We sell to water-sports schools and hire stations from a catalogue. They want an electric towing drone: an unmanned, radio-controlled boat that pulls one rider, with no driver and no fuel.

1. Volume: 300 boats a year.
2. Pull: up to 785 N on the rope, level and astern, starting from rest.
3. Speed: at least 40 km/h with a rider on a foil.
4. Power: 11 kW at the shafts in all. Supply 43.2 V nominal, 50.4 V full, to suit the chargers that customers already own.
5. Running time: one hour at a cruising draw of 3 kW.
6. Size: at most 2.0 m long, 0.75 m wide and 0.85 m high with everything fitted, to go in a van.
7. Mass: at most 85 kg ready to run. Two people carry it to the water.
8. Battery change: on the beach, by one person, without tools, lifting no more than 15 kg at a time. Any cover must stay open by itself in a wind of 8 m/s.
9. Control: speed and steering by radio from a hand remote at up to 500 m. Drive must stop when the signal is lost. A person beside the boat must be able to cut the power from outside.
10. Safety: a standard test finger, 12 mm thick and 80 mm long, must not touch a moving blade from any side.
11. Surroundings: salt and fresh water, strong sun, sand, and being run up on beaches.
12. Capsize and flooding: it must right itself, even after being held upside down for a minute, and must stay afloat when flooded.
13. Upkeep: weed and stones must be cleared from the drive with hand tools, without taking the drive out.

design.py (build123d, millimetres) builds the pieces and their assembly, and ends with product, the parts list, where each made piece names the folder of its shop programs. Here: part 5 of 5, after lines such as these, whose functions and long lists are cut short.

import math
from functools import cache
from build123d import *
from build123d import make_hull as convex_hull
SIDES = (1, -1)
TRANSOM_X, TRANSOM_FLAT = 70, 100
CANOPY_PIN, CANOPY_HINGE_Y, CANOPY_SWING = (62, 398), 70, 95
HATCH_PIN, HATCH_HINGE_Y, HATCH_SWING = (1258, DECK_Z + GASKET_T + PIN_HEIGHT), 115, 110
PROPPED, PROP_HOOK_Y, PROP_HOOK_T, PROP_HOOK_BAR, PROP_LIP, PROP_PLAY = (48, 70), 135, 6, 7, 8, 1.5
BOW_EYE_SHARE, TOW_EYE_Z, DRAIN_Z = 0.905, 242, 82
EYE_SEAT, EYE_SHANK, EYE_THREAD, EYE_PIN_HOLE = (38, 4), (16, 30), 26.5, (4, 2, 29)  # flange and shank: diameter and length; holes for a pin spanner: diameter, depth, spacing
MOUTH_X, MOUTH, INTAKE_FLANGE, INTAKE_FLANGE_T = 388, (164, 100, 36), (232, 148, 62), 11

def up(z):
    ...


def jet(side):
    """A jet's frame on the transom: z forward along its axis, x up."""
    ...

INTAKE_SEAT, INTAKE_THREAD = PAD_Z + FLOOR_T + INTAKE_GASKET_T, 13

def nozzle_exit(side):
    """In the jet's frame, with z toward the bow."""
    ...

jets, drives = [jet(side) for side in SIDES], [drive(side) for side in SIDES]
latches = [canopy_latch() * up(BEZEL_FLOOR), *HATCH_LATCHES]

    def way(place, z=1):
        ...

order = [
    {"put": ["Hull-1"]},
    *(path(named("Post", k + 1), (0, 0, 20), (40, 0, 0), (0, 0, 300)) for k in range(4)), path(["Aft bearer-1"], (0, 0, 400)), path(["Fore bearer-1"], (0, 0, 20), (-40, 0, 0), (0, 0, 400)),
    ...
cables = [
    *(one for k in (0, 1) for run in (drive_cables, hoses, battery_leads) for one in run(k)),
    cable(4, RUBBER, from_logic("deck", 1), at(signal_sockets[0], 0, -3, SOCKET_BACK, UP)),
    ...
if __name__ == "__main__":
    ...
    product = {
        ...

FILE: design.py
        "joints": [
            *({"name": f"{side} jet", "type": "hinge", "on": "hull", "moves": f"{side} rotor", "at": list(jets[k].position), "axis": list(Plane(jets[k]).z_dir)} for k, side in enumerate(("port", "starboard"))),
            # Shut, the covers are latched. While the hatch is raised or lowered the canopy leans on its stop, 14 degrees past upright; it is then let down on the hatch, which props it.
            # A hand holds them only on the way
            {"name": "canopy", "type": "hinge", "on": "hull", "moves": "canopy", "at": [CANOPY_PIN[0], 0, CANOPY_PIN[1]], "axis": [0, -1, 0], "range": [0, CANOPY_SWING],
             "after": {"nose latch": 90}, "holds_by": "hand"},
            {"name": "hatch", "type": "hinge", "on": "hull", "moves": "hatch", "at": [HATCH_PIN[0], 0, HATCH_PIN[1]], "axis": [0, 1, 0], "range": [0, HATCH_SWING],
             "after": {"nose latch": 90, "canopy": CANOPY_SWING, "port latch": 90, "starboard latch": 90}, "holds_by": "hand"},
            *({"name": name, "type": "hinge", "on": on, "moves": name, "at": list(latches[k].position), "axis": way(latches[k], turn), "range": [0, 90],
               "holds_by": [f"Latch handle-{k + 1}", f"Latch body-{k + 1}"]}
              for k, (name, on, turn) in enumerate((("nose latch", "canopy", 1), ("port latch", "hatch", 1), ("starboard latch", "hatch", -1)))),
        ],
        "stops": [{"joint": "canopy", "at": CANOPY_SWING, "between": ["Canopy hinge arm-1", "Hinge foot-1"]}, {"joint": "canopy", "at": 0, "between": ["Port edge trim-1", "Hull-1"]},
                  {"joint": "hatch", "at": HATCH_SWING, "between": ["Hatch hinge arm-1", "Hinge foot-3"]}, {"joint": "hatch", "at": 0, "between": ["Hatch seal-1", "Hull-1"]}],
        # Without gearing: 0.039 N m for each ampere in the phases, 146 A rated and 160 at the peak; unloaded, 15000 rpm on a full battery.
        # The boat steers by the difference between its jets, whose lines lie 158 from the keel: 63 N m at rest.
        "drives": [{"joint": f"{side} jet", "by": [f"Motor stator-{k + 1}", f"Motor rotor-{k + 1}"], "rated": 5.7, "peak": 6.2, "speed": 90000, "brake": False} for k, side in enumerate(("port", "starboard"))],
        "tools": [{"on": "Eye bolt-1", "at": [TRANSOM_X - EYE_SEAT[1] - 28, 0, TOW_EYE_Z], "payload_kg": 80}],  # a level pull on the rope, not a weight
        "carries": [{"on": ["Eye bolt-1"], "newtons": 785, "way": [-1, 0, 0]}],
        "balances": True,
        "cables": cables,
        "order": order,
        "show": [
            {"light": True, "seconds": 0.4},
            {"move": {"port jet": 1440, "starboard jet": 1440}, "seconds": 1.2, "steady": True},
            {"move": {"port jet": 2880, "starboard jet": 1800}, "seconds": 0.9, "steady": True},
            {"move": {"nose latch": 90}, "seconds": 0.3}, {"move": {"canopy": CANOPY_SWING}, "seconds": 0.9},
            {"move": {"port latch": 90, "starboard latch": 90}, "seconds": 0.3}, {"move": {"hatch": PROPPED[1] + 0.5}, "seconds": 0.8},
            {"move": {"canopy": PROPPED[0] + 0.05}, "seconds": 0.8}, {"move": {"hatch": PROPPED[1], "canopy": PROPPED[0]}, "seconds": 0.2},
            {"move": {"port jet": 3600, "starboard jet": 3240}, "seconds": 0.8, "steady": True},
        ],
        "spec": {"size": [1750, 680, None], "grams": 75000, "volts": 43.2, "watts": 11000, "run_hours": 1,  # at cruising power
                 "flows": [{"of": "water", "bar": 1.5, "in": [MOUTH_X, side * 22, INTAKE_SEAT + 5], "out": list((jet(side) * nozzle_exit(side) * up(2)).position), "bore": 12} for side in SIDES]},
    }
